A university wants students to print small objects without a technician standing by. It needs a 3D printing vending kiosk for open foyers. A student walks up with a file, pays by card, watches the print through clear walls and takes the finished object away. The kiosk then clears itself and starts the next job. Users include people in wheelchairs. Nobody may be able to reach hot or moving parts, or the mains, from outside. Staff visit only to change filament, service the printer and deal with faults.

The kiosk stands indoors on a level concrete floor, which may be drilled. It has free space all round and comes in through ordinary doors, in sections if need be. The filament is 1.75 mm PLA on 1 kg spools, 224 mm in diameter, up to 92 mm wide, with a 52.2 mm bore.

| Target | Value |
|---|---|
| Volume | 4 a year |
| Materials, bought parts and outside work | at most $6,000 each, with no tooling budget |
| Overall size | at most 1,050 wide, 1,150 deep, 2,400 mm high |
| Largest section | passes a 900 mm door |
| Mass | at most 100 kg |
| Stability | no tipping at a 200 N push, 1.5 m up |
| Supply | 120 V, 360 W load |
| Temperatures | nozzle 240 °C, bed 70 °C |
| Objects made and delivered | 150 mm across by 100 high; 50 across by 180 high; down to 25 across and 5 high |
| Customer's reach | everything between 380 and 1,220 mm above the floor |
| Printer's service opening | stays open unaided, also under a 50 N pull |

# The design

**What the brief asks in numbers**

The push gives 200 N × 1.5 m = 300 N·m. The largest object measures √(50² + 180²) = 187 mm from corner to corner, so every passage to the customer must be wider. Four kiosks a year with no tooling budget rule out moulds. Sheet, sawn profile, printed pieces and stock units remain.

**1. A bed that stands still**

Finished prints must leave by one fixed opening. A printer with a sliding bed would have to park it precisely at that opening. A box gantry over a fixed bed needs several different axes and a synchronised lift. I choose a linear delta: the bed is fixed and three identical towers carry the head, so one set of pieces serves three times.

The rods are 260 long and span 120 horizontally at the centre. For the wide object the nozzle goes 75 off centre: the span grows to 195, and a carriage sinks to √(260² − 195²) = 172 above the head's balls. On top of the tall object it goes 25 off: the span shrinks to 95, and a carriage stands 242 above the balls, with the head 180 higher. That makes 180 + 242 − 172 = 250 of travel. A 300 rail less its 45 block gives 255, which leaves only 5 for lifting clear of the print and for homing. A 400 rail gives 355, enough for a print space Ø170 by 250.

**2. Light head, ordinary motors**

Each carriage hangs on a 6 mm belt with a 20-tooth pulley, 40 mm a turn. The NEMA 17 holds 0.62 N·m, of which 0.707 is left in microsteps: 0.44 N·m / 6.37 mm = 69 N. Even if one carriage bore 0.4 kg and accelerated at 5 m/s², it would need 0.4 × 14.8 = 6 N. No gearbox is needed.

The rods end in acetal cups with magnets on 10 mm steel balls. They have no play and the head pulls off by hand. A hard knock also takes it off.

**3. Getting the print off**

A conveyor belt as bed must be heated, flat and replaced when scarred. A stack of plates runs out. A spring-steel blade over glass does neither. Two linear guides beside the bed would collect crumbs and need synchronising, so the blade rides on a parallelogram of two 150 mm links whose pivots are ball bearings.

- The crank turns 103° and moves the blade 150 × (sin 48° + sin 55°) = 234 mm. The edge ends 5 mm over the deck's opening.
- At mid-stroke the 210 blade reaches 86 to the left of the bed's centre, just past the print space's 85.
- A 50:1 gearbox gives 0.65 × 0.707 × 50 × 0.8 = 18 N·m at standstill. I use 15, which is 100 N at mid-stroke, where the lever is longest.
- A nylon skid on the glass takes the downward push and holds the blade's 0.1 gap.

**4. A hatch that is never open right through**

A plain flap would let an arm up the chute. The print instead falls through an opening of 350 by 219, down a chute and a 49° slide, into a bin that tilts out of the right rear wall. The bin's lid and a fixed hood overlap, so at no angle is the mouth open by more than 20 to customer and chute together. The bin turns 300 above the floor and its bottom lies 80 higher, so the print is offered at 380 or just above. Opening the bin also stops the scraper.

**5. Plan and stance**

The case follows the delta: 560 wide in front, narrowing to a rear post. A base of the same width would put the feet too close together and crowd the bin. The base is a triangle 924 wide with front feet 800 apart. Loose, it would still tip at an estimated 130 N, so three M10 anchors hold it. Ignoring the weight, the rear anchor sees 300 N·m / 0.606 m = 495 N. Plates 3 mm thick spread that into the 1.21 mm floor.

**6. Structure without tools**

The cost aim decides this. Base and console are laser-cut, bent 1.21 steel, powder coated. Bay and case are framed in slotted aluminium, mostly 40 mm square, sawn and tapped. Panes are 5.6 acrylic in the profiles' slots and the deck's grooves. Printer corners, carriages and head are printed ABS. The scraper's links and bracket are aluminium plate.

**7. A door that holds itself**

The clear front door hinges at the top, where it needs no floor space. Two aluminium props hold it level. With 50 N on its edge each bears about 250 N. The 716 long, 19 × 6.35 prop buckles at π² × 69,000 × 405 / 716² = 540 N.

**8. Mains, wiring and stops**

A 12 V, 30 A supply and the control board sit behind a metal bulkhead and two metal rear panels, each earthed from its own stud. Door switch, service stop and watchdog each drop one relay, which cuts motors and heaters. Two cables reach the head, gripped at a hanger and again on the head, so the plugs take no pull. The leads to the console's door lie in loops beside its hinge.

The feeder's 12 mm wheel sits on its motor's shaft: 0.44 N·m / 6 mm = 73 N of push at standstill.

**Making**

- Laser and brake: cabinet, console, chute, bulkhead.
- Laser alone: rear panels, gussets, acrylic panes.
- Saw, drill and tap: profiles, deck lugs, roof corners.
- Filament printing: ABS for printer and head; PETG for spool parts and hinges.
- Turning and milling: scraper shaft, rod cups, link seats, hot-end collar.
- Hot bending: ABS bin, lid, hood and slide; clear PET tabs.
- Router: laminate deck.
- Bought: motors, rails, belts, hot end, screen, PC, supply, locks, bearings.

**Assembly and service**

1. Weld and coat the base; fit feet, anchors, slide, bin and door.
2. Build the bay, bolt it to the base, then add console, bulkhead and chute.
3. Build printer, scraper and feeder on the deck.
4. Level the base and tighten its anchors, since the loose kiosk could tip onto its fitters; only then lower the deck onto the bay and add rear panels and panes.
5. Lower the roof with its door.
6. Set blade and nozzle with a feeler gauge.

The spool's axle lifts out of its fork without a tool. It takes the brief's spool as drawn: a 52 sleeve in the 52.2 bore, with room for 92 by 224. The 12 V fuses and the board lie behind one rear panel.

**Check against the brief**

| Target | Verdict |
|---|---|
| 4 a year | Met: no piece needs a dedicated mould or die |
| $6,000 | Not costed: parts and outside work must be priced before release; served by sheet, stock profile, printing and shared motors |
| Size | Met: about 924 × 1,027 × 2,156 mm |
| 900 mm door | Met: the base is the largest section, 801 deep with its handle |
| 100 kg | To be weighed: planned at 75 kg, the summed pieces come nearer 86 |
| Push | Missed when loose; anchored, not yet shown: the anchor's pull-out load and the floor plate's bending must be worked out against the 495 N before release |
| 120 V, 360 W | Supply gives 12 × 30 = 360 W; draw to be measured |
| 240 and 70 °C | To be tested with the 40 W cartridge and 120 W pad |
| Objects | They fit the print space and a throat of about 213; release and fall to be tested |
| Reach | Drawn with only 2 to spare, which the bin's hot bends can use up: print at 382, so the feet must not be set lower, and are set by measuring the open bin; bin handle at 635, screen, card reader and USB socket between 728 and 1,080 |
| No access to hazards | By geometry; to be tested with a probe |
| Service opening | Props met by calculation, 250 N against 540 N each, or about 450 N on one if the pull is at a corner; the plastic hinges and pin holders are to be tested |

Weak spots I accept:

- The bin needs free space behind the right wall, so kiosks cannot stand wall to wall.
- The printer can make objects that are too large to deliver; the PC must refuse them.
- The crank's square drive has 0.1 play, which lets the blade move 0.05 / 3.15 × 150 = 2.4 mm either way at mid-stroke.
- There is no bed probe, so levelling is manual.
- The stop button is inside the locked console, for staff only. Whether the public needs one outside stays open, for a risk assessment with the buyer.

design.py (build123d, millimetres) builds the pieces and their assembly, and ends with product, the parts list, where each made piece names the folder of its shop programs. Its other words: bodies: what moves as one, the first standing still; joins: how the copies of a body hold; joints: a tree, each at 0 in the pose drawn; stops: copies that meet at the end of a range; loops: pins that close a linkage; couples: gears, screws, belts and cables; followers: pushed along until they touch; springs: their two ends; cables: drawn only; order: each copy with the way it comes from, and how far; show: about six seconds of the product at work; slings: cloth or cord fast to two bodies; yearly: how many are made in a year; spec: the ratings, loads, sizes and flows of such a product; drives: what moves each axis; tools: tool points with their payload. Part 1 of 5:

FILE: design.py
"""Self-service 3D printing kiosk: base cabinet, equipment bay with console, clear case, linear delta printer and part scraper."""

import math
from collections import defaultdict
from contextlib import contextmanager
from functools import cache

from build123d import *


def sin(angle):
    return math.sin(math.radians(angle))


def cos(angle):
    return math.cos(math.radians(angle))


def tan(angle):
    return math.tan(math.radians(angle))


# ---- Stock and fits
steel_t, bend_r = 1.21, 2  # 18 gauge sheet
setback = steel_t + bend_r
pane_t = 5.6  # extruded acrylic, 0.220 inch: at 5% over, it still enters every groove and slot
liner_t, bulkhead_t, skin_t, tray_t, plate_t = 0.91, 1.21, 1.52, 2.28, 3.04  # aluminium sheet
# Metal blanks over 300 long are brushed on both faces before bending and coating, to break their edges 0.2 to 0.3; roof cover and rear panels are chamfered.
clearance = {3: 3.4, 4: 4.5, 5: 5.5, 6: 6.6, 8: 9, 10: 11}  # ISO 273
pilot = {2: 1.6, 2.9: 2.3, 3.5: 2.8, 4.8: 3.8}  # for thread-forming screws
countersink = 2.24  # ISO 10642 head, in diameters
print_play, lead_in, latch_play, seat_grip = 0.3, 0.5, 0.6, 0.06
post_w, bar_w = 40, 25  # slotted profiles from stock: item Profile 8 40x40 E, and 80/20 25-2525
slot_w = {post_w: 8, bar_w: 6.5}
slot_lip = {post_w: 4.5, bar_w: 2.2}
chamber_w = {post_w: 20.4, bar_w: 13}
slot_depth = {post_w: 12.25, bar_w: 8}
core_thread = {post_w: 8, bar_w: 5}
core_bore = {post_w: 6.8, bar_w: 4.2}
profile_wall, end_thread_l, key_hole_d, post_thread_l = 1.5, 22, 7, 28
gasket_t, gasket_squeeze, panel_grip = 1, 0.3, 11  # a U gasket centres a panel in a slot 8, and is drawn unsqueezed; how far the panel stands in the slot

# ---- Housing: an equilateral triangle whose front corners are cut away above the base
half_w, side_depth, wall_angle = 280, 315, 30
wall_l = (half_w - post_w / 2) / sin(wall_angle)
rear_y = side_depth + wall_l * cos(wall_angle)
base_half = half_w + side_depth * tan(wall_angle)
floor_z = 30
base_z, deck_z, roof_z = 700, 1080, 2025
post_x, post_y = half_w - post_w / 2, side_depth - post_w / 2
post_spots = [(-post_x, post_y), (post_x, post_y), (0, rear_y - post_w / 2)]

# ---- Base cabinet
stile_x, sill_h, sill_depth = 437, 25, 26
base_door_half, base_door_depth, base_door_gaps = 434, 23, (1.6, 3.6)  # it stands on a washer, and has its end play above
base_door_z = (floor_z + sill_h + base_door_gaps[0], base_z - sill_h - base_door_gaps[1])
base_pivot, base_pivot_d, base_pivot_l, base_door_swing = (-421, 14), 8, 8, 90
base_window_w, base_window_z, base_pane_t, base_pane_lap = 660, (160, 571), 3, 15
base_lock = (385, 465)
strike_w, strike_h, strike_lap = 22, 560, 10
foot_spots = [(-400, 24), (400, 24), (-45, 660), (45, 660)]
foot_plate_t, foot_plate_gap, front_plate_x, front_plate_y, rear_plate_y = 3.04, 0.5, 330, (6, 80, 110), (605, 700)
# The kiosk is bolted to the floor: loose on its feet it tips at a push of 130 N at 1.5 m. A push of 170 N at 2 m asks 230 N of an anchor.
anchor_spots, anchor_hole, anchor_h, anchor_washer_t = [(-352, 64), (352, 64), (0, 630)], 13, 60, 2
base_hatch, base_hatch_at = [(105, 497), (35, 620), (-35, 620), (-211, 314)], (-20, 500)
floor_rim, floor_opening_y = 70, (90, 560)  # the floor is a frame
base_bolts = [(-222, 36), (222, 36), (-30, 650), (30, 650)]
base_studs, base_door_stud = [(-147, 469), (-350, 90)], (-380, 620)  # earth
base_stay_at, base_door_stay_at = (-290, 170), (-100, 600)

# ---- Delivery: a print falls down a chute and a slide, into a bin that tilts out of the base's right wall
# The PC takes only jobs that cannot wedge: none over 210 from corner to corner (170 across by 120 high, 100 by 180, 50 by 200), since the deck's
# opening is 219 long and the bin's throat 213; and none under 20 across or 3 high.
drop_half, drop_y = 175, (58, 277)
chute_half, chute_foot_x, chute_y, chute_flange = drop_half + 2, 105, (drop_y[0] - 2, drop_y[1] + 1), 20  # its right wall runs in toward the foot
chute_rivet_z, chute_rivet_out = (750, 1020), 14
# The bin is a sector that turns about its lower edge; its angles count inward from the wall. Its lid and a fixed hood make an air lock: at no
# angle is its mouth open by more than 20 both to the customer and to the chute. Open, it holds the print 380 above the ground (ADA 308).
bin_t, plastic_r, bin_flange = 2.4, 4, 18
bin_s, bin_z, bin_w, bin_r, bin_gap = 30, 300, 346, 365, 4
bin_angle, bin_bottom, lid_angle, lid_start, arc_flat = 66, 80, 30, 2.1, 6
bin_flange_h, side_rivet_h, bottom_rivet_h, bottom_rivet_x = (214, 352), (229, 337), 200, (-110, 0, 110)
bin_strike_t, bin_stop_r, bin_stop_w, bin_stop_ear, bin_stop_screw_x = 3.04, 300, 30, 12, (-150, -50, 50, 150)
hood_angle, hood_lean, hood_flat = 29, 20, 3
slide_slope, slide_lip, slide_front_y, slide_tab_w, slide_tab_u, slide_stud_x, slide_stud_out = 49, (371, 64.4), 50, 80, (80, 420), (-110, 40), 14
flap_gap, flap_hinge_l, flap_fixed_x, flap_moving_x = 1.5, 280, (-125, -40, 40, 125), (-105, 0, 105)
flap_w, flap_h = bin_w + 2 * flap_gap, bin_r + bin_gap + strike_lap
bin_handle_pitch, bin_handle_h, bin_handle_reach = 70, 335, 32
flap_switch_x, flap_switch_y, flap_magnet_r = 130, 5, 364  # the switch at the slide's lip, its magnet at the bin's rim

# ---- Equipment bay
bay_front, deck_t = 7, 10
bay_z, bay_top = base_z + tray_t, deck_z - deck_t
side_rail_l = side_depth - post_w - bay_front
side_rail_z = (bay_z + post_w / 2, 782, bay_top - post_w / 2)
side_screw_y, floor_screw_s, deck_screw_s, panel_screw_s = 50, (120, 380), (90, 400), (50, 250, 450)
latch_y, latch_pitch = 150, 30
deck_lug_size, deck_lug_w, deck_lug_drop, deck_lug_y, deck_lug_thread_l = 28.575, 20, post_w / 2, 110, 12
# Mains, supply and control board are shut in metal: floor, bulkhead and both rear panels.
bulkhead_flange, bulkhead_screw_z, bulkhead_ports, bulkhead_port_d = 34, (770, 1030), [(-218, 800), (-218, 840)], 25
bulkhead_foot, bulkhead_studs, bulkhead_stud = 24, [(x, 293) for x in (-150, 0, 150)], (-110, 760)
fuse_at = (-70, 385)
supply_size, supply_at, supply_holes = (215, 115, 50), (75, 362), (150, 50)
board_size, board_at, board_t, standoff_h = (170, 110), (0, 505), 1.6, 10
jack_pegs, jack_peg_d = [(-5.7, -4.45), (5.7, -4.45)], 3.25  # RJ45 socket
board_holes = [(x, y) for x in (-80, -4, 80) for y in (-50, 50)]
motor_names = ("motor A", "motor B", "motor C", "scraper motor", "feeder motor")
plug_names = ("door switch", "service stop", "sign", "vent fan", "lights", "bed fan", "bed thermistor", "parked switch", "swept switch", "home switch A", "home switch B", "home switch C")
sockets = {  # on the control board
    **{name: (22 * k - 67, 41) for k, name in enumerate(motor_names)},
    **{name: (9.5 * k - 77, 7) for k, name in enumerate(plug_names)},
    **{"supply": (72, -34), "bed heater": (71, 37.5), "head power": (38, 41), "head signals": (-16, -36), "usb": (18, -52), "flap switch": (-77, -6), "service key": (-74, -17)},
}
earthed = ("bulkhead", "console", "inlet", "inlet panel", "case", "service panel", "base", "supply")
bay_studs = {name: (18 * k - 213, 325) for k, name in enumerate(earthed)}  # one for each earth lead
lug_t, earth_port, earth_port_d = 0.8, (-70, 414), 12
inlet_at, inlet_cut, inlet_pitch = (90, 800), (28, 48), 40  # along the rear left wall, and height
vent_at, vent_slot, vent_pitch = (315, 772), 5, 9  # the fan blows across the motors' drivers
outlet_at, outlet_l, panel_stud = (195, 985), 160, (170, 800)
fan_w, fan_t, fan_pitch = 80, 25, 71.5

# ---- Console: v runs up its sloping face
console_y, lip_h, console_lean = -257, 28, 33
face_l = (deck_z - base_z - lip_h) / cos(console_lean)
face = Plane((0, console_y, base_z + lip_h), x_dir=(1, 0, 0), z_dir=(0, -cos(console_lean), sin(console_lean)))
console_door_half, console_flange, console_gap = 254, 22, 1
door_return, door_return_v, door_top_flange, top_gap, landing_w = 15, (8, face_l - 6), 30, 0.3, 12
cheek_rivets = [(-5, 754), (-5, 1040), (-220, 713)]
floor_rivets = [(-150, 713), (150, 713)]
bezel_size, screen_size, screen_v, picture_v, screen_depth = (392, 262), (352, 208), 187, 193, 35
bezel_rim, bezel_bevel = 3, 4  # the bezel slopes in to the glass
screen_studs = [(x, screen_v + v) for x in (-150, 150) for v in (-143, 143)]
console_lock_v, usb_at, usb_d = 358, (214, 188), 22
piano_l, piano_leaf, piano_t, piano_knuckle, console_swing = 364, 19, 1, 4.5, 110
piano_rivet_v, piano_fixed_x, piano_moving_x = 12, (-165, -55, 55, 165), (-145, -35, 35, 145)
reader_size, reader_v, reader_pitch = (32, 105, 32), 122, 70
reader_port = (22, 12)  # passes a USB A plug
pc_size, pc_at, pc_holes = (120, 112, 38), (90, -85), 75  # VESA 75
stop_at, service_key_at, console_studs, service_at, service_size = (-190, 860), (-190, 920), [(-150, 760), (-200, 760)], (40, 860), (300, 220)
stay_x, stay_v, stay_z, console_door_stud = -228, 300, 1000, (0, 28)
clip_x, clip_y, clip_v, usb_clip_v, clip_base, clip_eye, loop_l = (-90, 130), -205, 25, 90, (20, 1.5), (15, 6.6), 115  # the door's leads

# ---- Case, roof and sign
roof_front, roof_top, groove_w, groove_depth = -5, roof_z + post_w, 6.35, 6
pane_play = 4  # room for the panes to grow in the roof's slots
gasket_l = {"Post gasket": 940, "Side gasket": 240, "Rear gasket": 440, "Rail gasket": 266}
tab_z, tab_s, tab_h, tab_end, tab_r, tab_play = (1400, 1680), (65, 460), 30, 11, 6, 2
roof_bar_y = roof_front + post_w / 2
roof_screw_x, roof_screw_y, roof_screw_s, roof_washer_t = 235, 80, (70, 400), 2
gusset_bar_y, gusset_post_z, gusset_head_d = (235, 275), roof_z - 30, 9
sign_w, sign_top, sign_r, sign_ear, led_t, led_w = 408, 2156, 30, 10, 2, 5
sign_z, sign_grip = roof_top - slot_depth[post_w] + led_t + gasket_t, 9
sign_lead, sign_lead_d, sign_lead_l = (-150, roof_top - 11), 5, 16
roof_corner_l, roof_corner_t, roof_corner_h, roof_corner_screws = 76.2, 6.35, 36, (30, 62)  # stock angle 3 x 3 x 1/4 inch
camera_size, camera_lean, camera_ear = (32, 32, 26), 14, 11  # behind the roof's front bar
door_y, door_z, door_half, door_frame_half = 22, (deck_z + 2, 2019), 263, 255
door_window_half, door_window_z = 212, (1137, 1948)
door_screw_x, door_screw_z, door_screw_rows, door_screw_pitch = 234, (1121, 1975), 11, 78
hinge_x, hinge_axis, hinge_pin_d, hinge_r, door_swing = 165, (12, 2012), 5, 7, 126
hinge_w, hinge_span, hinge_knuckle_w, hinge_foot_w, hinge_foot_t, hinge_leaf_t = 74, 80, 40, 116, 5, 6
hinge_bolt_pitch, hinge_screw_pitch, hinge_grip, washer_t = 96, 44, 62, 1.6
prop_z, prop_w, prop_t, prop_pivot_d, prop_spacer = 1825, 19, 6.35, 8, 9  # one on each side post
prop_shoulder, keeper_shoulder, shoulder_thread_l = 16, 10, 11  # ISO 7379
prop_head_w, prop_slot_l, prop_set, prop_swing = 26, 14, 110, 112.7  # a prop is swung up while the door is lifted to prop_set
keeper_row, keeper_x, keeper_h, keeper_insert_d = 5, -221, 36, 8
case_earth_z, cable_hook_z = 1150, (1400, 1720)
door_lock_z, reed_at, reed_pitch = 1118, (-225, 46), 20
lock_d, lock_flats, lock_l, cam_l, cam_t = 19, 16, 18, 50, 2  # standard cam lock
deck_ports = {"bed": ((0, 480), 36), "tower": ((0, 648), 36), "sign": ((-222, 314), 12), "door": ((-196, reed_at[1]), 8), "scraper": ((-112, 530), 10)}

# ---- Printer frame: u runs outward through a tower, n outward through a side
printer_y, tower_r, tower_l = 410, 200, 713
tower_angles, side_angles = (210, 330, 90), (270, 30, 150)
bar_n, bar_l = 117.5, 274
bar_in, bar_out = bar_n - bar_w / 2, bar_n + bar_w / 2
bar_z = (deck_z + bar_w / 2, 1135.5, deck_z + tower_l - bar_w / 2)
lower_corner_h, upper_corner_h, corner_wall, corner_r = 70, 32, 5.5, 12
upper_corner_z = deck_z + tower_l - upper_corner_h
wing_t, wing_end, wing_screw = 5, 85, 95
tower_screw_z = (deck_z + 15, deck_z + 55, upper_corner_z + 12)
corner_cap, jack_gap = 7, 2
tower_cut = tower_l - corner_cap - jack_gap
motor_w, motor_l, motor_pitch, motor_pilot, motor_shaft_d = 42.3, 48, 31, 22, 5  # NEMA 17
motor_u, motor_z, motor_wall = 147, deck_z + lower_corner_h / 2, 5
belt_u, belt_w, belt_t, belt_pitch, pulley_teeth, pulley_r = 164, 6, 0.8, 2, 20, 6.11  # GT2
idler_z, idler_w = upper_corner_z + upper_corner_h / 2, 9.4
rail_w, rail_h, rail_l, rail_pitch, rail_z = 12, 8, 400, 25, 1333  # MGN12
block_w, block_l, block_h, block_pitch = 27, 45.4, 13, 20  # MGN12H
tower_face = tower_r - bar_w / 2
block_u = tower_face - block_h
stop_size, stop_screw_z = (12.5, 20, 27.5), 21
switch_size, switch_pitch, switch_hole_y, plunger_x, plunger_h, switch_press = (12.8, 6.5, 5.8), 6.5, -5, -2.5, 1.2, 0.6  # D2F

# ---- Delta linkage
rod_l, rod_d, rod_wall, rod_pitch = 260, 7.938, 0.9, 46
ball_d, ball_h, carriage_r, effector_r, head_z = 10, 9, 152, 32, 1245
carriage_z = head_z + math.sqrt(rod_l**2 - (carriage_r - effector_r) ** 2)
block_drop, carriage_t, carriage_top, stud_tilt = 20, 6, 12, 45
travel = (rail_z - carriage_z + block_drop + block_l / 2, rail_z + rail_l - carriage_z + block_drop - block_l / 2)
cup_d, cup_l, cup_rim, cup_bore, magnet_d, magnet_l, magnet_gap = 12.5, 32, 1.7, 7.87, 7.94, 19.05, 0.15
magnet_z = ball_d / 2 + magnet_gap
tube_gap = 0.4  # between tube and magnet
clamp_u, clamp_t, clamp_l, clamp_pitch = (152, 168), 5, 24, 14
trip_head, trip_gap = 2, 1  # the screw that trips the home switch

# ---- Head: heights from the plane of its balls
effector_t, effector_rim = 7, 7
collar_d, groove_d, groove_h, sink_d, sink_l, hot_end_l = 16, 12, 6, 22.3, 42.7, 62.3  # groove-mount hot end
collar_t, head_post_l = groove_h - 0.1, 20
hot_end_z = -ball_h + collar_t + 3.7
collar_screw_x, head_post_x, head_board_d, head_board_hole = 13, 21, 56, 8
head_board_z = collar_t + head_post_l - ball_h
mast_post_l, mast_size, mast_tube_d, clip_t, clip_w, clip_pitch = 50, (52, 16, 10), 4.6, 1.2, 9.5, 9
mast_z = head_board_z + board_t + mast_post_l
head_sockets = {"signals": (0, 15), "power": (0, -12), "heater": (-16, 12), "thermistor": (-18, -11), "sink fan": (18, 11), "part fan": (18, -11)}  # the last four hang under the board
head_wire_ways = {"heater": (-21, 13), "thermistor": (-21, -12), "sink fan": (20, 11), "part fan": (21, -20)}
small_fan_w, small_fan_t, small_fan_pitch, shroud_x = 30, 10, 24, 15
sink_fan = Plane((shroud_x, 0, -31.5), x_dir=(0, 1, 0), z_dir=(1, 0, 0))
part_fan = Plane((0, -33, -36), x_dir=(1, 0, 0), z_dir=(0, -cos(30), sin(30)))

# ---- Feeder and spool
feeder_at, feeder_t, filament_z, wheel_d, wheel_l, wheel_z, wheel_screw_z = (-8, 385, 1728), 6, 11, 12, 13, 7, 10
filament_d, filament_bite, pinch_gap = 1.75, 0.25, 0.8
filament_x = wheel_d / 2 + filament_d / 2 - filament_bite
pinch_d, pinch_w = 10, 4  # 623 bearing
pinch_x = wheel_d / 2 + pinch_gap + pinch_d / 2
lever_pivot, lever_pivot_d, lever_t, lever_swing, guide_x = (20, -15), 9, 10, 6, (1, 12)
spring_y, spring_x, spring_d, spring_wire, spring_free = 16, (18, 35), 6, 0.9, 21
cooler_w, cooler_h, cooler_fan_t, cooler_pitch = 40, 11, 10, 32  # on the motor's back, so that the wheel does not soften the filament
frame_top = bar_z[2] + bar_w / 2
bridge_y, bridge_foot, bridge_t, bridge_h, bridge_web = 391, 24, 6, 36, 176
bridge_screw_y = feeder_at[1] - filament_z
feeder_screw_x, hanger_screw_x, hanger_at = (-14, 22), (34, 48), (52, 1700)
spool_z, spool_y, spool_w, spool_d, spool_core, spool_bore, coil_d = 1890, 397, 92, 224, 90, 52, 174
hub_flange, hub_t, spacer_d, spacer_wall = 56, 3, 11.112, 1.2
stand_y, stand_t, stand_foot, stand_screw_y = 497, 12, 22, 521
bobbin_d, bobbin_t, bobbin_neck, bobbin_play = 25, 3, 14, 0.2
eye_x, eye_y, eye_z, eye_w, eye_mouth = (104, 118), 435, 1824, 16, 9  # beside the spool's rim

# ---- Bed
bed_d, glass_t, heater_d, heater_t, bed_screw_r = 250, 4, 170, 1.5, 96
mount_w, mount_t, mount_drop, lip_gap, shim_t, pad_t = 28, 3, 31, 0.5, 0.5, 0.5
mount_z = bar_z[1] + bar_w / 2
bed_z = mount_z + mount_t + shim_t
glass_z = bed_z + plate_t + pad_t + glass_t
apron_x, apron_y, apron_gap, apron_lift, apron_screw_x = 128, (-131, -60), 1, 5, (72, 118)

# ---- Scraper: a parallelogram beside the front left tower, placed from the middle of the bed
crank_at, link_pitch, link_l, link_w, link_boss, link_t = (-135, 62), 40, 150, 16, 24, 6.35
follower_at, follower_w = (crank_at[0], crank_at[1] - link_pitch), 10
parked, scraper_swing = 48, 103
blade_l, blade_w, blade_t, blade_slope, blade_gap, blade_reach, blade_shift = 210, 24, 0.76, 20, 0.1, 37, 4
blade_screw_pitch, blade_screw_up, blade_slot, blade_shoulder = 42, 18, 3, 6  # behind their shoulders, the ends stand back from the rear panes
fence_t, fence_r, fence_root, fence_h = 0.91, 1, 10, 3.5
carrier_t, carrier_w, carrier_tail, carrier_nose = 7.94, 27, 20, 1
bracket_t, bracket_screw_t, bracket_relief, bracket_lip, scraper_switch_r = 19.05, (75, 120), 4, 2, 18
scraper_press = 1.05  # each switch is pressed past the D2F's operating position, 5.5 +- 0.3 from its holes
bracket_top = mount_z + bracket_t
carrier_top, flange_t = bracket_top + 1, 1
skid_l, skid_w, skid_t = 180, 20, carrier_top - carrier_t - glass_z  # a 1 mm strip and its adhesive
link_z = carrier_top + shim_t + flange_t
pivot_bearing, shaft_bearing = (5, 16, 5), (12, 24, 6)  # F625, 6901
shaft_d, shaft_z, shaft_socket, shoulder_d, shoulder_l, tang_w, tang_h = 19.05, deck_z - 6, 20, 15, 3, 8.8, 6.1
cross_pin_z, cross_pin_l, cross_pin_bore, shaft_screw_z = deck_z + 3, 14, 2.98, deck_z + 9
journal_d, tang_d, tang_r, tang_play = shaft_bearing[0] + 0.01, 11.6, 1.2, 0.1
shaft_bearing_z = bracket_top - bracket_lip - shaft_bearing[2]
gearbox_d, gearbox_l, gearbox_pilot, gearbox_pcd, gear_shaft_d, gear_motor_l = 42, 51, 25, 35, 10, 60
key_w, key_z, key_top, keyway_top, keyway_l, keyway_relief_d = 3, (4.5, 21.5), 6.2, 6.4, 15, 5  # DIN 6885 key 3 x 3

X, Y, Z = Vector(1, 0, 0), Vector(0, 1, 0), Vector(0, 0, 1)
CUT = Mode.SUBTRACT
ON_FLOOR = (Align.CENTER, Align.CENTER, Align.MIN)


# ================================================================ Features


def seat(point, way=Z, along=None):
    """A place at point, whose z axis points the given way and whose x axis lies along."""
    return Plane(Vector(point), x_dir=along, z_dir=way).location


def block(x, y, z, mode=Mode.ADD):
    """A box between pairs of coordinates."""
    with Locations((min(x), min(y), min(z))):
        Box(abs(x[1] - x[0]), abs(y[1] - y[0]), abs(z[1] - z[0]), align=Align.MIN, mode=mode)


def barrel(d, z0, z1, *places, mode=Mode.ADD):
    """A cylinder from z0 to z1 on the z axis of each place."""
    with Locations(*(places or [(0, 0)])), Locations((0, 0, min(z0, z1))):
        Cylinder(d / 2, abs(z1 - z0), align=ON_FLOOR, mode=mode)


def ring(outside, bore, z0, z1):
    barrel(outside, z0, z1)
    barrel(bore, z0, z1, mode=CUT)


def holes(d, depth, *places):
    """Holes that go in from each place, against its z axis."""
    barrel(d, -depth, 0, *places, mode=CUT)


def sunk_holes(thread, depth, *places):
    """Clearance holes with the countersink of an ISO 10642 head."""
    with Locations(*places):
        CounterSinkHole(clearance[thread] / 2, countersink * thread / 2, depth, 90)


def prism(plane, points, depth, radius=0, mode=Mode.ADD):
    """An outline on the plane, with rounded corners, extruded along the plane's normal."""
    with BuildSketch(plane) as sketch:
        Polygon(*points, align=None)
        if radius:
            fillet(sketch.vertices(), radius)
    extrude(sketch.sketch, depth, dir=plane.z_dir, mode=mode)


def turned(*points):
    """A section of (radius, z) points, revolved about z."""
    with BuildSketch(Plane.XZ) as sketch:
        Polygon(*points, align=None)
    revolve(sketch.sketch, Axis.Z)


def hexagon(flats, z0, z1, mode=Mode.ADD):
    with BuildSketch(Plane.XY.offset(z0)) as sketch:
        RegularPolygon(flats / 2, 6, major_radius=False)
    extrude(sketch.sketch, z1 - z0, mode=mode)


def corners(x, y):
    return [(x[0], y[0]), (x[1], y[0]), (x[1], y[1]), (x[0], y[1])]


def grid(centre, pitch_x, pitch_y):
    return [(centre[0] + i * pitch_x / 2, centre[1] + j * pitch_y / 2) for i in (-1, 1) for j in (-1, 1)]


def fold(plane, a, b, angle, length=0, t=steel_t, r=bend_r):
    """Bends a sheet that lies on the plane at its edge a to b, with the metal on the right, and adds a flange of that flat length.
    Gives the flange's plane: x from a along the edge, y away from the bend."""
    start, end = plane.from_local_coords(a), plane.from_local_coords(b)
    along, up = (end - start).normalized(), plane.z_dir
    axis = Axis(start + up * (t + r if angle > 0 else -r), along if angle > 0 else -along)
    revolve(Face(Wire.make_polygon([start, end, end + up * t, start + up * t])), axis, abs(angle))
    beyond = Plane(axis.position + (start - axis.position).rotate(Axis((0, 0, 0), axis.direction), abs(angle)), x_dir=along, z_dir=up.rotate(Axis((0, 0, 0), axis.direction), abs(angle)))
    if length:
        prism(beyond, corners((0, (end - start).length), (0, length)), t)
    return beyond


def lock_hole():
    """The double-D hole of a cam lock, in a sketch."""
    with BuildSketch() as hole:
        Circle(lock_d / 2 + 0.15)
        Rectangle(lock_flats + 0.3, 2 * lock_d, mode=Mode.INTERSECT)
    return hole.sketch


def plan(front):
    """The outline of bay, deck and roof."""
    right = [(half_w, front), (half_w, side_depth), (post_w / 2, rear_y)]
    return right + [(-x, y) for x, y in reversed(right)]


def on_wall(side, s, depth, z=0):
    """A point s along a rear wall (side -1 left, 1 right), and depth inside its outer face."""
    return Vector(side * (half_w - s * sin(wall_angle) - depth * cos(wall_angle)), side_depth + s * cos(wall_angle) - depth * sin(wall_angle), z)


def wall_way(side):
    return on_wall(side, 1, 0) - on_wall(side, 0, 0)


def wall_inward(side):
    return on_wall(side, 0, 1) - on_wall(side, 0, 0)


def wall_seat(side, s, z, depth=0):
    """A seat on a rear wall, looking outward, with y up."""
    return seat(on_wall(side, s, depth, z), -wall_inward(side), wall_way(side) * side)


def wall_x(y, depth):
    """Where the right wall lies at that y, that deep inside its outer face."""
    return base_half - y * tan(wall_angle) - depth / cos(wall_angle)


def wall_s(y, depth):
    """How far along a rear wall that point is."""
    return (y - side_depth + depth * sin(wall_angle)) / cos(wall_angle)


def side_bar_x(y):
    """Where the middle of a rearward top bar lies, at that y."""
    return (bar_n - (y - printer_y) * sin(30)) / cos(30)


printer = Pos(0, printer_y, 0)
towers = [printer * Rot(0, 0, angle) for angle in tower_angles]
sides = [printer * Rot(0, 0, angle) for angle in side_angles]
scraper_side = Rot(0, 0, side_angles[2])
crank_place = printer * Pos(*crank_at) * scraper_side
gearbox_screws = [(crank_place * Rot(0, 0, 45 + 90 * k) * Pos(gearbox_pcd / 2, 0)).position for k in range(4)]
pin_angle = parked - scraper_swing / 2
switch_offset = 1.5 + plunger_h - scraper_press
scraper_switches = [
    crank_place * Rot(0, 0, scraper_swing / 2) * Pos(scraper_switch_r, switch_offset, deck_z + switch_size[2] / 2) * Rot(180, 0, 0),
    crank_place * Rot(0, 0, -scraper_swing / 2) * Pos(scraper_switch_r, -switch_offset, deck_z + switch_size[2] / 2),
]
switch_holes = [(side * switch_pitch / 2, switch_hole_y) for side in (-1, 1)]
scraper_switch_screws = [(switch * Pos(*hole)).position for switch in scraper_switches for hole in switch_holes]
board_screws = [(board_at[0] + x, board_at[1] + y) for x, y in board_holes]
tower_spots = [(tower * Pos(tower_r, 0)).position for tower in towers]
deck_screws = [(side, on_wall(side, s, bar_w / 2)) for side in (-1, 1) for s in deck_screw_s]
floor_screws = [(wall_way(side), on_wall(side, s, bar_w / 2)) for side in (-1, 1) for s in floor_screw_s] + [(Y, Vector(side * post_x, side_screw_y)) for side in (-1, 1)]
roof_screws = [
    *[(X, Vector(side * roof_screw_x, roof_bar_y)) for side in (-1, 1)],
    *[(Y, Vector(side * post_x, roof_screw_y)) for side in (-1, 1)],
    *[(wall_way(side), on_wall(side, s, post_w / 2)) for side in (-1, 1) for s in roof_screw_s],
]
deck_lugs = [Pos(0, rear_y - post_w - deck_lug_size / 2, bay_top), *[Pos(side * (half_w - post_w - deck_lug_size / 2), deck_lug_y, bay_top) * Rot(0, 0, -90 * side) for side in (-1, 1)]]
panel_screws = [(s, z) for s in panel_screw_s for z in (bay_z + bar_w / 2, bay_top - bar_w / 2)]
bin_setback, piano_hole_y = bin_t + plastic_r, piano_rivet_v + piano_knuckle / 2 * tan(console_lean / 2)
bin_axis = wall_seat(1, bin_s, bin_z, -piano_knuckle / 2)  # x runs rearward along the wall, y up, z outward
flap_back = piano_knuckle / 2 + steel_t  # from that axis
bin_swing = bin_angle - math.degrees(math.asin(flap_back / bin_stop_r))
bin_rivets = [(side * (bin_w / 2 - bin_setback - 10), h) for side in (-1, 1) for h in side_rivet_h] + [(x, bottom_rivet_h) for x in bottom_rivet_x]
slide_half, slide_ceiling = bin_w / 2 - 0.6, base_z - steel_t - bin_z
slide_tabs = [(1, u) for u in slide_tab_u] + [(-1, slide_tab_u[0])]
slide_studs = [tuple((bin_axis * Pos(side * (slide_half + slide_stud_out), 0, -u)).position)[:2] for side, u in slide_tabs] + [(x, slide_front_y - slide_stud_out) for x in slide_stud_x]
pane_inside = (post_w + pane_t) / 2  # of the rear panes, from the wall's outer face
pane_span = (pane_inside * tan(wall_angle) + 1, wall_l - pane_inside / tan(wall_angle) - 1)
door_screws = [(side * door_screw_x, door_screw_z[0] + k * (door_screw_z[1] - door_screw_z[0]) / (door_screw_rows - 1)) for side in (-1, 1) for k in range(door_screw_rows)]
door_screws += [(k * door_screw_pitch, door_screw_z[1]) for k in (-1, 0, 1)]
keeper_screws = [door_screws[first + keeper_row + k] for first in (0, door_screw_rows) for k in (0, 1)]
keeper_z = (keeper_screws[0][1] + keeper_screws[1][1]) / 2
hinge_screws = [(side * hinge_x + k * hinge_screw_pitch / 2, door_screw_z[1]) for side in (-1, 1) for k in (-1, 1)]


def flat(points):
    """Points in plan."""
    return [(Vector(p).X, Vector(p).Y) for p in points]


def level(points, z, way=Z):
    """Seats at points in plan, all at one height."""
    return [seat((x, y, z), way) for x, y in flat(points)]


# ================================================================ Slotted profiles


@cache
def slot_section(size):
    """A square profile with a T-slot in each face and a core that is tapped at the ends. The larger one has hooked lips and hollow corners."""
    half, neck, chamber = size / 2, slot_w[size] / 2, chamber_w[size] / 2
    floor, lip, skin = half - slot_depth[size], half - slot_lip[size], half - profile_wall
    if size == post_w:
        radius, web = 4, 1.1
        half_slot = [(neck, half), (neck, lip), (neck + profile_wall, lip), (neck + profile_wall, skin), (chamber, skin), (chamber, chamber + web), (1, 1 + web)]
    else:
        radius, web = 2, 1.4
        half_slot = [(neck, half), (neck, lip), (chamber, lip), (chamber, chamber + web), (floor - web, floor)]
    with BuildSketch() as section:
        RectangleRounded(size, size, radius)
        with PolarLocations(0, 4):
            Polygon(*half_slot, *[(-x, y) for x, y in reversed(half_slot)], align=None, mode=CUT)
        if size == post_w:
            RegularPolygon(floor, 8, major_radius=False, rotation=22.5)
            with GridLocations(half + chamber, half + chamber, 2, 2):
                RectangleRounded(skin - chamber - profile_wall, skin - chamber - profile_wall, 1.5, mode=CUT)
        Circle(core_bore[size] / 2, mode=CUT)
    return section.sketch


def profile(size, length, tapped=()):
    """A length of profile up the z axis, tapped at the ends named."""
    extrude(slot_section(size), length)
    for z in tapped:
        barrel(core_thread[size], z, z + (end_thread_l if z == 0 else -end_thread_l), mode=CUT)


def mitre(z, angle, keep):
    """Saws the profile through its axis at z; the cut rises along x by the angle."""
    split(bisect_by=Plane((0, 0, z), z_dir=(-sin(angle), 0, cos(angle))), keep=keep)


def rear_profile(size):
    """A rail of a rear wall, mitred to the side post and the rear post; x points inward."""
    profile(size, wall_l)
    mitre(size / 2 * tan(wall_angle), wall_angle, Keep.TOP)
    mitre(wall_l - size / 2 / tan(wall_angle), wall_angle - 90, Keep.BOTTOM)


@cache
def make_bay_post():
    with BuildPart() as post:
        profile(post_w, bay_top - bay_z)
        barrel(core_thread[post_w], 0, post_thread_l, mode=CUT)  # tapped on past the key hole
        holes(key_hole_d, post_w, *[seat((0, post_w / 2, z - bay_z), Y) for z in side_rail_z])  # for the key of the rails' end screws
    return post.part


@cache
def make_side_rail():
    with BuildPart() as rail:
        profile(post_w, side_rail_l, tapped=[0, side_rail_l])
    return rail.part


@cache
def make_rear_rail():
    with BuildPart() as rail:
        rear_profile(bar_w)
    return rail.part


gusset_screw_seat = seat((post_w / 2, 0, gusset_post_z - deck_z), X)


@cache
def make_case_post():
    """x points out of the case. The gusset's screw goes through it, with its head on the floor of the outer slot."""
    with BuildPart() as post:
        profile(post_w, roof_z - deck_z, tapped=[0, roof_z - deck_z])
        holes(clearance[5], post_w, gusset_screw_seat)
        holes(gusset_head_d, slot_lip[post_w], gusset_screw_seat)
    return post.part


@cache
def make_rear_post():
    with BuildPart() as post:
        profile(post_w, roof_top - deck_z, tapped=[0, roof_top - deck_z])
    return post.part


@cache
def make_roof_front_bar():
    """z runs from the left end, x rearward, y up."""
    with BuildPart() as bar:
        profile(post_w, 2 * half_w)
        mitre(post_w / 2, 45, Keep.TOP)
        mitre(2 * half_w - post_w / 2, -45, Keep.BOTTOM)
        holes(sign_lead_d, sign_lead_l, seat((post_w / 2, sign_lead[1] - roof_z - post_w / 2, half_w + sign_lead[0]), X))  # the sign's lead
    return bar.part


@cache
def make_roof_side_bar():
    with BuildPart() as bar:
        profile(post_w, side_depth - roof_front)
        mitre(post_w / 2, 45, Keep.TOP)
        holes(clearance[8], post_w, seat((0, post_w / 2, post_y - roof_front), Y))
    return bar.part


@cache
def make_roof_rear_bar():
    with BuildPart() as bar:
        rear_profile(post_w)
    return bar.part


@cache
def make_tower():
    with BuildPart() as tower:
        profile(bar_w, tower_cut, tapped=[0])
    return tower.part


@cache
def make_frame_bar():
    with BuildPart() as bar:
        profile(bar_w, bar_l)
    return bar.part


# ================================================================ Base cabinet


def base_wall():
    """One side with its front stile and half of the narrow back; x runs rearward, z inward."""
    length, height = (base_half - post_w / 2) / sin(wall_angle), base_z - floor_z
    front, rear = setback * tan(60), setback * tan(30)
    prism(Plane.XY, corners((front, length - rear), (0, height)), steel_t)
    fold(Plane.XY, (front, 0), (front, height), 120, base_half - stile_x - front)
    fold(Plane.XY, (length - rear, height), (length - rear, 0), 60, post_w / 2 - rear)


@cache
def make_base_wall():
    with BuildPart() as wall:
        base_wall()
    return wall.part


@cache
def make_bin_wall():
    """The right wall, with the bin's opening; y runs down from its top."""
    spots = lambda points: [(s - wall_s(0, 0), base_z - z) for s, z in points]
    with BuildPart() as wall:
        base_wall()
        with BuildSketch():
            with Locations(*spots([(bin_s, bin_z + (flap_h + flap_gap / 2) / 2)])):
                RectangleRounded(flap_w + 2 * flap_gap, flap_h + 1.5 * flap_gap, 4)
            with Locations(*spots((bin_s + x, bin_z - piano_hole_y) for x in flap_fixed_x)):
                Circle(3.1 / 2)
        extrude(amount=steel_t, mode=CUT)
    return wall.part


def base_tray(hinge_side):
    """The triangular plate between the walls, with the channel that is the door's sill or lintel."""
    inset = steel_t / cos(wall_angle)
    front_x, rear = base_half - inset - setback * tan(wall_angle), rear_y - steel_t
    rear_x = base_half - inset - rear * tan(wall_angle)
    right = [(front_x - 3, setback), (front_x - 3 * sin(wall_angle), setback + 3 * cos(wall_angle)), (rear_x + sin(wall_angle) * 2, rear - cos(wall_angle) * 2), (rear_x - 2, rear)]
    prism(Plane.XY, right + [(-x, y) for x, y in reversed(right)], steel_t)
    riser = fold(Plane.XY, (stile_x, setback), (-stile_x, setback), 90, sill_h - 2 * setback)
    fold(riser, (0, sill_h - 2 * setback), (2 * stile_x, sill_h - 2 * setback), 90, sill_depth - setback)
    holes(clearance[6], steel_t, (hinge_side * base_pivot[0], base_pivot[1], sill_h))


@cache
def make_base_floor():
    with BuildPart() as floor:
        base_tray(1)
        right = [(wall_x(y, floor_rim), y) for y in floor_opening_y]
        prism(Plane.XY, right + [(-x, y) for x, y in reversed(right)], steel_t, 30, CUT)
        holes(clearance[10], steel_t, *level(foot_spots, steel_t))
        holes(anchor_hole, steel_t, *level(anchor_spots, steel_t))
    return floor.part


def foot_plate(outline, feet, anchor):
    """Welded all round on the floor, it takes the feet's load and the anchor's to the walls."""
    prism(Plane.XY, outline, foot_plate_t, 3)
    holes(clearance[10], foot_plate_t, *level(feet, foot_plate_t))
    holes(anchor_hole, foot_plate_t, (*anchor, foot_plate_t))


@cache
def make_front_foot_plate():
    """The right one; turned over, it is the left."""
    front, middle, rear = front_plate_y
    with BuildPart() as plate:
        foot_plate([(front_plate_x, middle), (front_plate_x, front), *[(wall_x(y, steel_t + foot_plate_gap), y) for y in (front, rear)]], foot_spots[1:2], anchor_spots[1])
    return plate.part


@cache
def make_rear_foot_plate():
    right = [(wall_x(y, steel_t + foot_plate_gap), y) for y in rear_plate_y]
    with BuildPart() as plate:
        foot_plate(right + [(-x, y) for x, y in reversed(right)], foot_spots[2:], anchor_spots[2])
    return plate.part


@cache
def make_base_top():
    """Drawn upside down."""
    with BuildPart() as top:
        base_tray(-1)
        prism(Plane.XY, [(-x, y) for x, y in base_hatch], steel_t, 15, CUT)
        with BuildSketch():
            with Locations((0, sum(chute_y) / 2)):
                RectangleRounded(2 * chute_half + 4, chute_y[1] - chute_y[0] + 4, 4)  # under the chute
            with Locations(*base_bolts):
                Circle(clearance[6] / 2)
            with Locations(*post_spots):
                Circle(8)  # the screw heads under the bay locate it
            with Locations(*[(-x, y) for x, y in [*flat(point for _, point in floor_screws), *grid(supply_at, *supply_holes)]]):
                Circle(6)
            with Locations(*[(-x, y) for x, y in [*base_studs, base_stay_at, *slide_studs]]):
                Circle(2)
        extrude(amount=steel_t, mode=CUT)
    return top.part


@cache
def make_door_strike():
    with BuildPart() as strike:
        with BuildSketch():
            RectangleRounded(strike_w, strike_h, 2)
        extrude(amount=steel_t)
    return strike.part


@cache
def make_bin_strike():
    with BuildPart() as strike:
        with BuildSketch():
            RectangleRounded(flap_w + 2 * strike_lap, strike_w, 2)
        extrude(amount=bin_strike_t)
    return strike.part


@cache
def make_base_door():
    """Its face lies on XZ, and its foot on XY."""
    height, inside = base_door_z[1] - base_door_z[0], Plane((0, 0, 0), x_dir=-X, z_dir=Y)
    with BuildPart() as door:
        with BuildSketch(inside):
            Polygon(*corners((-base_door_half, base_door_half), (setback, height - setback)), align=None)
            with Locations((0, sum(base_window_z) / 2 - base_door_z[0])):
                RectangleRounded(base_window_w, base_window_z[1] - base_window_z[0], 3, mode=CUT)
            with Locations((-base_lock[0], base_lock[1] - base_door_z[0])):
                add(lock_hole(), mode=CUT)
            with Locations(*[(-x, z - base_door_z[0]) for x, z in (base_door_stud, base_door_stay_at)]):
                Circle(2, mode=CUT)  # flush studs
        extrude(amount=steel_t)
        fold(inside, (base_door_half, setback), (-base_door_half, setback), 90, base_door_depth - setback)
        fold(inside, (-base_door_half, height - setback), (base_door_half, height - setback), 90, base_door_depth - setback)
        holes(base_pivot_d + 0.3, height, (*base_pivot, height))
    return door.part


def pane(width, height, t=pane_t):
    """A plain panel that stands on its x axis."""
    with BuildSketch() as sketch:
        RectangleRounded(width, height, 1, align=Align.MIN)
    extrude(sketch.sketch, t)


@cache
def make_base_pane():
    with BuildPart() as part:
        pane(base_window_w + 2 * base_pane_lap, base_window_z[1] - base_window_z[0] + 2 * base_pane_lap, base_pane_t)
    return part.part


# ================================================================ Bin and chute: the bin's pieces are drawn from its axis


def radial(angle):
    """The way from the bin's axis, that far inward from upright."""
    return Vector(0, cos(angle), -sin(angle))


def spots_on(plane, *points):
    return [tuple(plane.to_local_coords(Vector(point)))[:2] for point in points]


hot_bend = {"t": bin_t, "r": plastic_r}
bin_floor = Plane((0, 0, 0), x_dir=X, z_dir=radial(bin_angle - 90))  # its underside; y runs away from the axis
bin_stop_screws = [(x, bin_stop_r + bin_stop_w / 2) for x in bin_stop_screw_x]


@cache
def make_bin():
    """A sloping floor with two sides, and a bottom that lies level when the bin is open; the flap is its front."""
    half, heel, rim = bin_w / 2 - bin_setback, bin_bottom + bin_setback, math.sqrt(bin_r**2 - bin_setback**2)
    lean, front = 90 - bin_angle, flap_back + bin_setback
    bottom_l = (bin_bottom * sin(bin_angle) - flap_back) / cos(bin_angle) - bin_setback - bin_setback * tan(lean / 2)
    apex = Vector(0, (bin_setback + front * cos(bin_angle)) / sin(bin_angle), -front)
    with BuildPart() as part:
        prism(bin_floor, corners((-half, half), (heel, rim)), bin_t)
        bottom = fold(bin_floor, (half, heel), (-half, heel), 90, bottom_l, **hot_bend)
        fold(bottom, (0, bottom_l), (2 * half, bottom_l), lean, bin_flange, **hot_bend)
        for side in (-1, 1):
            wall = fold(bin_floor, *[(side * half, heel + bin_setback), (side * half, rim)][::-side], 90, **hot_bend)
            with BuildSketch(wall) as sector:
                Polygon(*spots_on(wall, apex, apex + radial(bin_angle) * 2 * bin_r, apex + Y * 2 * bin_r), align=None)
                with Locations(*spots_on(wall, (0, 0, 0))):
                    Circle(bin_r, mode=Mode.INTERSECT)
            extrude(sector.sketch, bin_t, dir=wall.z_dir)
            fold(wall, *spots_on(wall, *[(0, h, -front) for h in bin_flange_h])[::-side], 90, bin_flange, **hot_bend)
        holes(4.1, bin_t, *[(x, h, -flap_back) for x, h in bin_rivets])
        holes(clearance[4], bin_t, *[bin_floor.location * Pos(*spot, bin_t) for spot in bin_stop_screws])
    return part.part


def arc_seat(radius):
    """Where a curved sheet starts beside the wall; y runs round the bin's axis."""
    return seat(radial(lid_start) * radius, radial(lid_start), X)


def curved_sheet(half, radius, angle, end):
    """A flat, an arc about the bin's axis and another flat, whose plane it gives."""
    prism(Plane.XY, corners((-half, half), (-arc_flat, 0)), bin_t)
    return fold(Plane.XY, (-half, 0), (half, 0), lid_start - angle, end, bin_t, radius)


@cache
def make_bin_lid():
    """Cemented between the bin's sides. When the bin is open, it is the wall nearest the customer."""
    with BuildPart() as lid:
        curved_sheet(bin_w / 2 - bin_t, bin_r - bin_t, lid_angle - math.degrees(arc_flat / bin_r), arc_flat)
    return lid.part


@cache
def make_bin_hood():
    """Cemented between the slide's sides. It follows the bin's rim, then turns up toward the chute's right wall."""
    half, radius = slide_half - bin_t, bin_r + bin_gap
    nose = (radius + bin_setback) * cos(hood_angle) - hood_flat * sin(hood_angle)
    with BuildPart() as hood:
        end = curved_sheet(half, radius, hood_angle, hood_flat)
        fold(end, (0, hood_flat), (2 * half, hood_flat), 90 + hood_angle + hood_lean, (slide_ceiling - 3 - nose) / cos(hood_lean), **hot_bend)
    return hood.part


@cache
def make_bin_stop():
    """Lies under the bin's floor; its ends meet the wall when the bin is open."""
    with BuildPart() as bar:
        with BuildSketch():
            with Locations((0, bin_stop_r + bin_stop_w / 2)):
                RectangleRounded(flap_w + 2 * (flap_gap + bin_stop_ear), bin_stop_w, 3)
            with Locations(*bin_stop_screws):
                Circle(clearance[4] / 2, mode=CUT)
        extrude(amount=plate_t)
    return bar.part


# The slide's planes are its outer faces, and look inward.
slide_plane = Plane(radial(slide_lip[1]) * slide_lip[0] - radial(-slide_slope) * bin_t, x_dir=X, z_dir=radial(-slide_slope))
slide_front = Plane(bin_axis.inverse() * seat((0, slide_front_y, 0), Y, X))
slide_sides = {side: Plane((side * slide_half, 0, 0), z_dir=X * -side) for side in (-1, 1)}


def bend_axis(first, second, *ends):
    """The ends of the axis of a hot bend between two planes, where it meets two more."""
    axis = first.offset(bin_setback).intersect(second.offset(bin_setback))
    return [axis.intersect(end) for end in ends]


def slide_side(plane, *outline):
    """A side of the slide, from its outline to the wall; it stands back from the bin's rim."""
    with BuildSketch(plane) as sketch:
        Polygon(*spots_on(plane, *outline, *[(0, h, -flap_back - bin_strike_t - 1) for h in (slide_ceiling - bin_setback, bin_r)]), align=None)
        with Locations(*spots_on(plane, (0, 0, 0))):
            Circle(bin_r + bin_gap - 1, mode=CUT)
    extrude(sketch.sketch, bin_t, dir=plane.z_dir)

@cache
def make_bin_slide():
    """Hangs under the base's top, and leads from the chute to the bin's mouth. Its front side runs along the door, then turns to follow the bin."""
    top = slide_ceiling - bin_setback
    lip, rim = Plane(slide_plane.origin, z_dir=slide_plane.y_dir), Plane((0, top, 0), z_dir=Y)
    rear, valley = [bend_axis(slide_plane, plane, lip, rim) for plane in (slide_sides[1], slide_front)]
    kink_top = bend_axis(slide_front, slide_sides[-1], rim)[0]
    kink = [Vector(kink_top.X, math.sqrt((bin_r + 2 * bin_gap) ** 2 - kink_top.Z**2), kink_top.Z), kink_top]
    with BuildPart() as slide:
        prism(slide_plane, spots_on(slide_plane, *rear, *reversed(valley)), bin_t)
        front = fold(slide_plane, *spots_on(slide_plane, *valley), slide_plane.z_dir.get_angle(slide_front.z_dir), **hot_bend)
        prism(front, spots_on(front, *valley, *reversed(kink)), bin_t)
        walls = {1: fold(slide_plane, *spots_on(slide_plane, *reversed(rear)), 90, **hot_bend), -1: fold(front, *spots_on(front, *kink), wall_angle, **hot_bend)}
        for side, root in ((1, rear), (-1, kink)):
            slide_side(walls[side], radial(slide_lip[1]) * (bin_r / 2), *root)
        for side, u in slide_tabs:
            fold(walls[side], *spots_on(walls[side], *[(0, top, end * slide_tab_w / 2 - u) for end in (-1, 1)])[::side], -90, bin_flange, **hot_bend)
        ends = [(bin_axis.inverse() * Pos(x + end * slide_tab_w / 2, slide_front_y, bin_z + top)).position for x, end in zip(slide_stud_x, (-1, 1))]
        fold(front, *spots_on(front, *reversed(ends)), -90, bin_flange, **hot_bend)
        holes(clearance[4], bin_t, *[bin_axis.inverse() * place for place in level(slide_studs, base_z - steel_t)])
    return slide.part


bin_handle_screws = [(side * bin_handle_pitch / 2, bin_handle_h) for side in (-1, 1)]


@cache
def make_bin_flap():
    """The bin's front, flush in the wall; drawn from under its hinge, on its face. The bin's weight keeps it shut, and open."""
    with BuildPart() as flap:
        with BuildSketch():
            with Locations((0, (flap_h + flap_gap / 2) / 2)):
                RectangleRounded(flap_w, flap_h - flap_gap / 2, 4 - flap_gap)
            for d, spots in ((3.1, [(x, piano_hole_y) for x in flap_moving_x]), (3.8, bin_handle_screws), (4.1, bin_rivets)):
                with Locations(*spots):
                    Circle(d / 2, mode=CUT)
        extrude(amount=-steel_t)
    return flap.part


@cache
def make_bin_handle():
    reach, width = bin_handle_reach, bin_handle_pitch + 24
    section = [(-8, 0), (8, 0), (8, reach), (-10, reach), (-10, reach - 4), (2, reach - 4), (2, 12), (-8, 12)]
    with BuildPart() as handle:
        prism(Plane.YZ.offset(-width / 2), section, width)
        holes(pilot[3.5], 10, *level([(x, 0) for x, _ in bin_handle_screws], 0, -Z))
    return handle.part


liner_h, liner_setback = bay_top - bay_z - 0.5, liner_t + bend_r
chute_front, bulkhead_plate = [Plane((0, y, 0), x_dir=-X, z_dir=Y) for y in (chute_y[0] - liner_t, chute_y[1])]


def chute_x(z):
    """Where the chute's right wall lies, z above the bay's floor."""
    return chute_foot_x + (chute_half - chute_foot_x) * z / liner_h


chute_rivet_seats = [seat((x, chute_y[1] + bulkhead_t, z - bay_z), Y) for z in chute_rivet_z for x in (-chute_half - chute_rivet_out, chute_x(z - bay_z) + chute_rivet_out)]


@cache
def make_chute():
    """Three sides of the shaft under the deck's opening; the bulkhead is the fourth."""
    depth = chute_y[1] - chute_y[0] - bend_r - liner_setback
    left, right = [(chute_half - bend_r, z) for z in (liner_h, 0)], [(bend_r - chute_x(z), z) for z in (1, liner_h)]
    with BuildPart() as chute:
        prism(chute_front, [*left, (bend_r - chute_foot_x, 0), right[1]], liner_t)
        for edge, start in ((left, 0), (right, 6)):
            wall = fold(chute_front, *edge, 90, depth, liner_t)
            fold(wall, (start, depth), (math.dist(*edge), depth), -90, chute_flange, liner_t)
        holes(4.1, liner_t + bulkhead_t, *chute_rivet_seats)
    return chute.part


@cache
def make_bulkhead():
    """Screwed to the side posts and the floor, and flanged at the top, it shuts the electrics off from the chute."""
    inside, back = half_w - post_w, bulkhead_t + bend_r
    half, high, relief = inside - back, liner_h - back, 5
    with BuildPart() as bulkhead:
        prism(bulkhead_plate, corners((-half, half), (back, high)), bulkhead_t)
        for side, z in ((-1, back), (1, high)):
            fold(bulkhead_plate, *[(side * half, back + relief), (side * half, high - relief)][::-side], 90, bulkhead_flange - back, bulkhead_t)
            fold(bulkhead_plate, *[(relief - half, z), (half - relief, z)][::side], 90, bulkhead_foot - back, bulkhead_t)
        holes(4.1, bulkhead_t, *chute_rivet_seats)
        holes(bulkhead_port_d, bulkhead_t, *[seat((x, chute_y[1], z - bay_z), -Y) for x, z in bulkhead_ports])
        holes(4, bulkhead_t, seat((bulkhead_stud[0], chute_y[1], bulkhead_stud[1] - bay_z), -Y))
        holes(clearance[5], 2 * inside, *[seat((inside, post_y, z - bay_z), X) for z in bulkhead_screw_z])
        holes(clearance[5], bulkhead_t, *level(bulkhead_studs, bulkhead_t))
    return bulkhead.part


# ================================================================ Equipment bay

strip_z = (side_rail_z[0] + post_w / 2 - panel_grip, side_rail_z[1] - post_w / 2 + panel_grip)
side_panel_z = (side_rail_z[1] + post_w / 2 - panel_grip, side_rail_z[2] - post_w / 2 + panel_grip)
bay_panel_l = side_rail_l + slot_depth[post_w] - 0.3


@cache
def make_bay_floor():
    with BuildPart() as floor:
        with BuildSketch() as sketch:
            Polygon(*plan(bay_front), align=None)
            fillet(sketch.vertices(), 2)
            with Locations(((chute_foot_x - chute_half) / 2, sum(chute_y) / 2)):
                RectangleRounded(chute_half + chute_foot_x, chute_y[1] - chute_y[0], bend_r, mode=CUT)
            for d, spots in (
                (clearance[8], post_spots),
                (clearance[6], base_bolts),
                (clearance[5], flat(point for _, point in floor_screws)),
                (clearance[4], grid(supply_at, *supply_holes)),
                (4.2, board_screws),
                (4, [*bay_studs.values(), *bulkhead_studs, fuse_at]),
                (earth_port_d, [earth_port]),
            ):
                with Locations(*spots):
                    Circle(d / 2, mode=CUT)
        extrude(amount=tray_t)
    return floor.part


@cache
def make_bay_strip():
    with BuildPart() as strip:
        pane(bay_panel_l, strip_z[1] - strip_z[0])
    return strip.part


@cache
def make_bay_side_panel():
    with BuildPart() as panel:
        pane(bay_panel_l, side_panel_z[1] - side_panel_z[0])
    return panel.part


def on_panel(side, s, z):
    return side * s, z - bay_z


def rear_panel(side):
    """Screwed to the outside of both rails of a rear wall, it ties the deck to the floor."""
    prism(Plane.XY, corners((side, side * (wall_l - 1)), (1, bay_top - bay_z - 1)), skin_t, 2)
    holes(clearance[5], skin_t, *level([on_panel(side, *spot) for spot in panel_screws], skin_t))
    holes(4, skin_t, (*on_panel(side, *panel_stud), skin_t))


@cache
def make_inlet_panel():
    with BuildPart() as panel:
        rear_panel(-1)
        with BuildSketch():
            with Locations(on_panel(-1, *inlet_at)):
                RectangleRounded(*inlet_cut, 1)
                with GridLocations(inlet_pitch, 0, 2, 1):
                    Circle(clearance[3] / 2)
            with Locations(on_panel(-1, *vent_at)):
                for row in range(-3, 4):
                    with Locations((0, row * vent_pitch)):
                        SlotOverall(2 * math.sqrt((fan_w / 2 - 3) ** 2 - (row * vent_pitch) ** 2), vent_slot)
                with GridLocations(fan_pitch, fan_pitch, 2, 2):
                    Circle(clearance[5] / 2)
        extrude(amount=skin_t, mode=CUT)
    return panel.part


@cache
def make_service_panel():
    """The way to board, fuses and supply."""
    with BuildPart() as panel:
        rear_panel(1)
        with BuildSketch():
            with Locations(on_panel(1, *outlet_at)), GridLocations(0, 12, 1, 5):
                SlotOverall(outlet_l, vent_slot)  # air outlet
        extrude(amount=skin_t, mode=CUT)
    return panel.part


def deck_grooves():
    """Ends of the grooves in which the clear panels stand."""
    (start, end), nip = pane_span, 1  # the panels' corners stop in the round ends
    ends = [[(side * post_x, door_y + pane_t + nip), (side * post_x, side_depth - post_w - nip)] for side in (-1, 1)]
    return ends + [flat([on_wall(side, start + nip, post_w / 2), on_wall(side, end - nip, post_w / 2)]) for side in (-1, 1)]


def deck_cam_slots():
    """Ends of the slots that take the cams of the door's locks."""
    y = door_y + lock_l - latch_play + groove_w / 2
    return [[(side * hinge_x - 9, y), (side * hinge_x + 36, y)] for side in (-1, 1)]


def deck_bores():
    """Round openings, as (centre, diameter): bed fan, gearbox pilot, cable ways."""
    return [((0, printer_y), fan_w - 4), (flat([crank_place.position])[0], gearbox_pilot + 0.1), *deck_ports.values()]


deck_pilots = [*flat(scraper_switch_screws), *[(reed_at[0] + side * reed_pitch / 2, reed_at[1]) for side in (-1, 1)]]
deck_screw_holes = flat([*[lug.position for lug in deck_lugs], *[point for _, point in deck_screws]])
bed_fan_screws = grid((0, printer_y), fan_pitch, fan_pitch)


@cache
def make_deck():
    """Its top lies on XY."""
    with BuildPart() as deck:
        with BuildSketch() as sketch:
            Polygon(*plan(bay_front), align=None)
            fillet(sketch.vertices(), 2)
            with Locations((0, sum(drop_y) / 2)):
                RectangleRounded(2 * drop_half, drop_y[1] - drop_y[0], 8, mode=CUT)
            for a, b in deck_cam_slots():
                SlotCenterPoint((Vector(a) + Vector(b)) / 2, b, groove_w, mode=CUT)
            for spot, d in deck_bores():
                with Locations(spot):
                    Circle(d / 2, mode=CUT)
        extrude(amount=-deck_t)
        with BuildSketch():
            for a, b in deck_grooves():
                SlotCenterPoint((Vector(a) + Vector(b)) / 2, b, groove_w)
        extrude(amount=-groove_depth, mode=CUT)
        holes(clearance[4], deck_t, *deck_screw_holes)
        holes(clearance[5], deck_t, *bed_fan_screws)
        holes(pilot[2], deck_t, *deck_pilots)
        sunk_holes(3, deck_t, *flat(gearbox_screws))
        sunk_holes(5, deck_t, *level(tower_spots, -deck_t, -Z))
        sunk_holes(8, deck_t, *level(post_spots, -deck_t, -Z))
    return deck.part


@cache
def make_deck_lug():
    """Holds the deck down to the rear post or a side rail, by a screw from inside the case; drawn from the middle of its top."""
    half = deck_lug_size / 2
    with BuildPart() as lug:
        block((-deck_lug_w / 2, deck_lug_w / 2), (-half, half), (-deck_lug_size, 0))
        holes(4, deck_lug_thread_l, (0, 0))
        holes(clearance[5], deck_lug_size, seat((0, -half, -deck_lug_drop), -Y))
    return lug.part


# ================================================================ Console: its pieces are drawn from the middle of its lower rear edge

console = Pos(0, bay_front, base_z)
console_h, console_depth, console_half = deck_z - base_z, bay_front - console_y, half_w - steel_t
local_face = Plane(console.inverse() * face.location)


def on_console(x, y, z):
    return Vector(x, y - bay_front, z - base_z)


def on_face(v, depth=0):
    """(y, z) of a point on the console's face, or that deep behind it."""
    return tuple(local_face.from_local_coords((0, v, -depth)))[1:]


def cheek_rivet_holes(rivets):
    holes(4.1, 2 * half_w, *[seat(on_console(half_w, y, z), X) for y, z in rivets])


@cache
def make_console_back():
    """Bolted to the ends of the side rails. Its top folds forward under the door's flange, and down behind the door as the lock's strike."""
    drop = steel_t + top_gap
    half, high, lip_half = console_half - setback, console_h - drop - setback, console_door_half - 2 * setback
    lip_corner = on_face(face_l + steel_t * tan(console_lean) - drop / cos(console_lean), steel_t)
    top_l = -lip_corner[0] - setback - setback * tan((90 - console_lean) / 2)
    with BuildPart() as back:
        with BuildSketch(Plane.XZ):
            Polygon(*corners((-half, half), (steel_t, high)), align=None)
            for d, spots in (
                (clearance[8], [(side * post_x, z) for side in (-1, 1) for z in side_rail_z]),
                (4.1, floor_rivets),
                (4, [*console_studs, (stay_x, stay_z)]),
                (22.5, [stop_at, service_key_at]),
            ):
                with Locations(*[(x, z - base_z) for x, z in spots]):
                    Circle(d / 2, mode=CUT)
            with Locations((service_at[0], service_at[1] - base_z)):
                RectangleRounded(*service_size, 15, mode=CUT)  # for the leads, and the way to cam and stay
        extrude(amount=steel_t)
        for side in (-1, 1):
            fold(Plane.XZ, *[(side * half, 35), (side * half, console_h - 20)][::-side], 90, console_flange - setback)
        top = fold(Plane.XZ, (-half, high), (half, high), 90, top_l)
        fold(top, (half - lip_half, top_l), (half + lip_half, top_l), 90 - console_lean, console_flange)
        cheek_rivet_holes(cheek_rivets[:2])
    return back.part


@cache
def make_console_floor():
    half, front, rear = console_half - setback, setback - console_depth, -steel_t - setback
    with BuildPart() as floor:
        with BuildSketch():
            Polygon(*corners((-half, half), (front, rear)), align=None)
            with Locations(*grid((pc_at[0], pc_at[1] - bay_front), pc_holes, pc_holes)):
                Circle(clearance[4] / 2, mode=CUT)
            with Locations((-110, -100)), GridLocations(12, 0, 12, 1):
                SlotOverall(90, vent_slot, rotation=90, mode=CUT)  # air for the PC
        extrude(amount=steel_t)
        fold(Plane.XY, (half, front), (-half, front), 90, lip_h - setback - console_gap)
        fold(Plane.XY, (40 - half, rear), (half - 40, rear), 90, console_flange - setback)
        for side in (-1, 1):
            fold(Plane.XY, *[(side * half, front + 6), (side * half, rear - 25)][::-side], 90, console_flange - setback)
        cheek_rivet_holes(cheek_rivets[2:])
        holes(4.1, 2 * steel_t, *[seat(on_console(x, bay_front, z), Y) for x, z in floor_rivets])
        holes(3.1, steel_t, *[seat((x, -console_depth, lip_h - piano_rivet_v), -Y) for x in piano_fixed_x])
    return floor.part
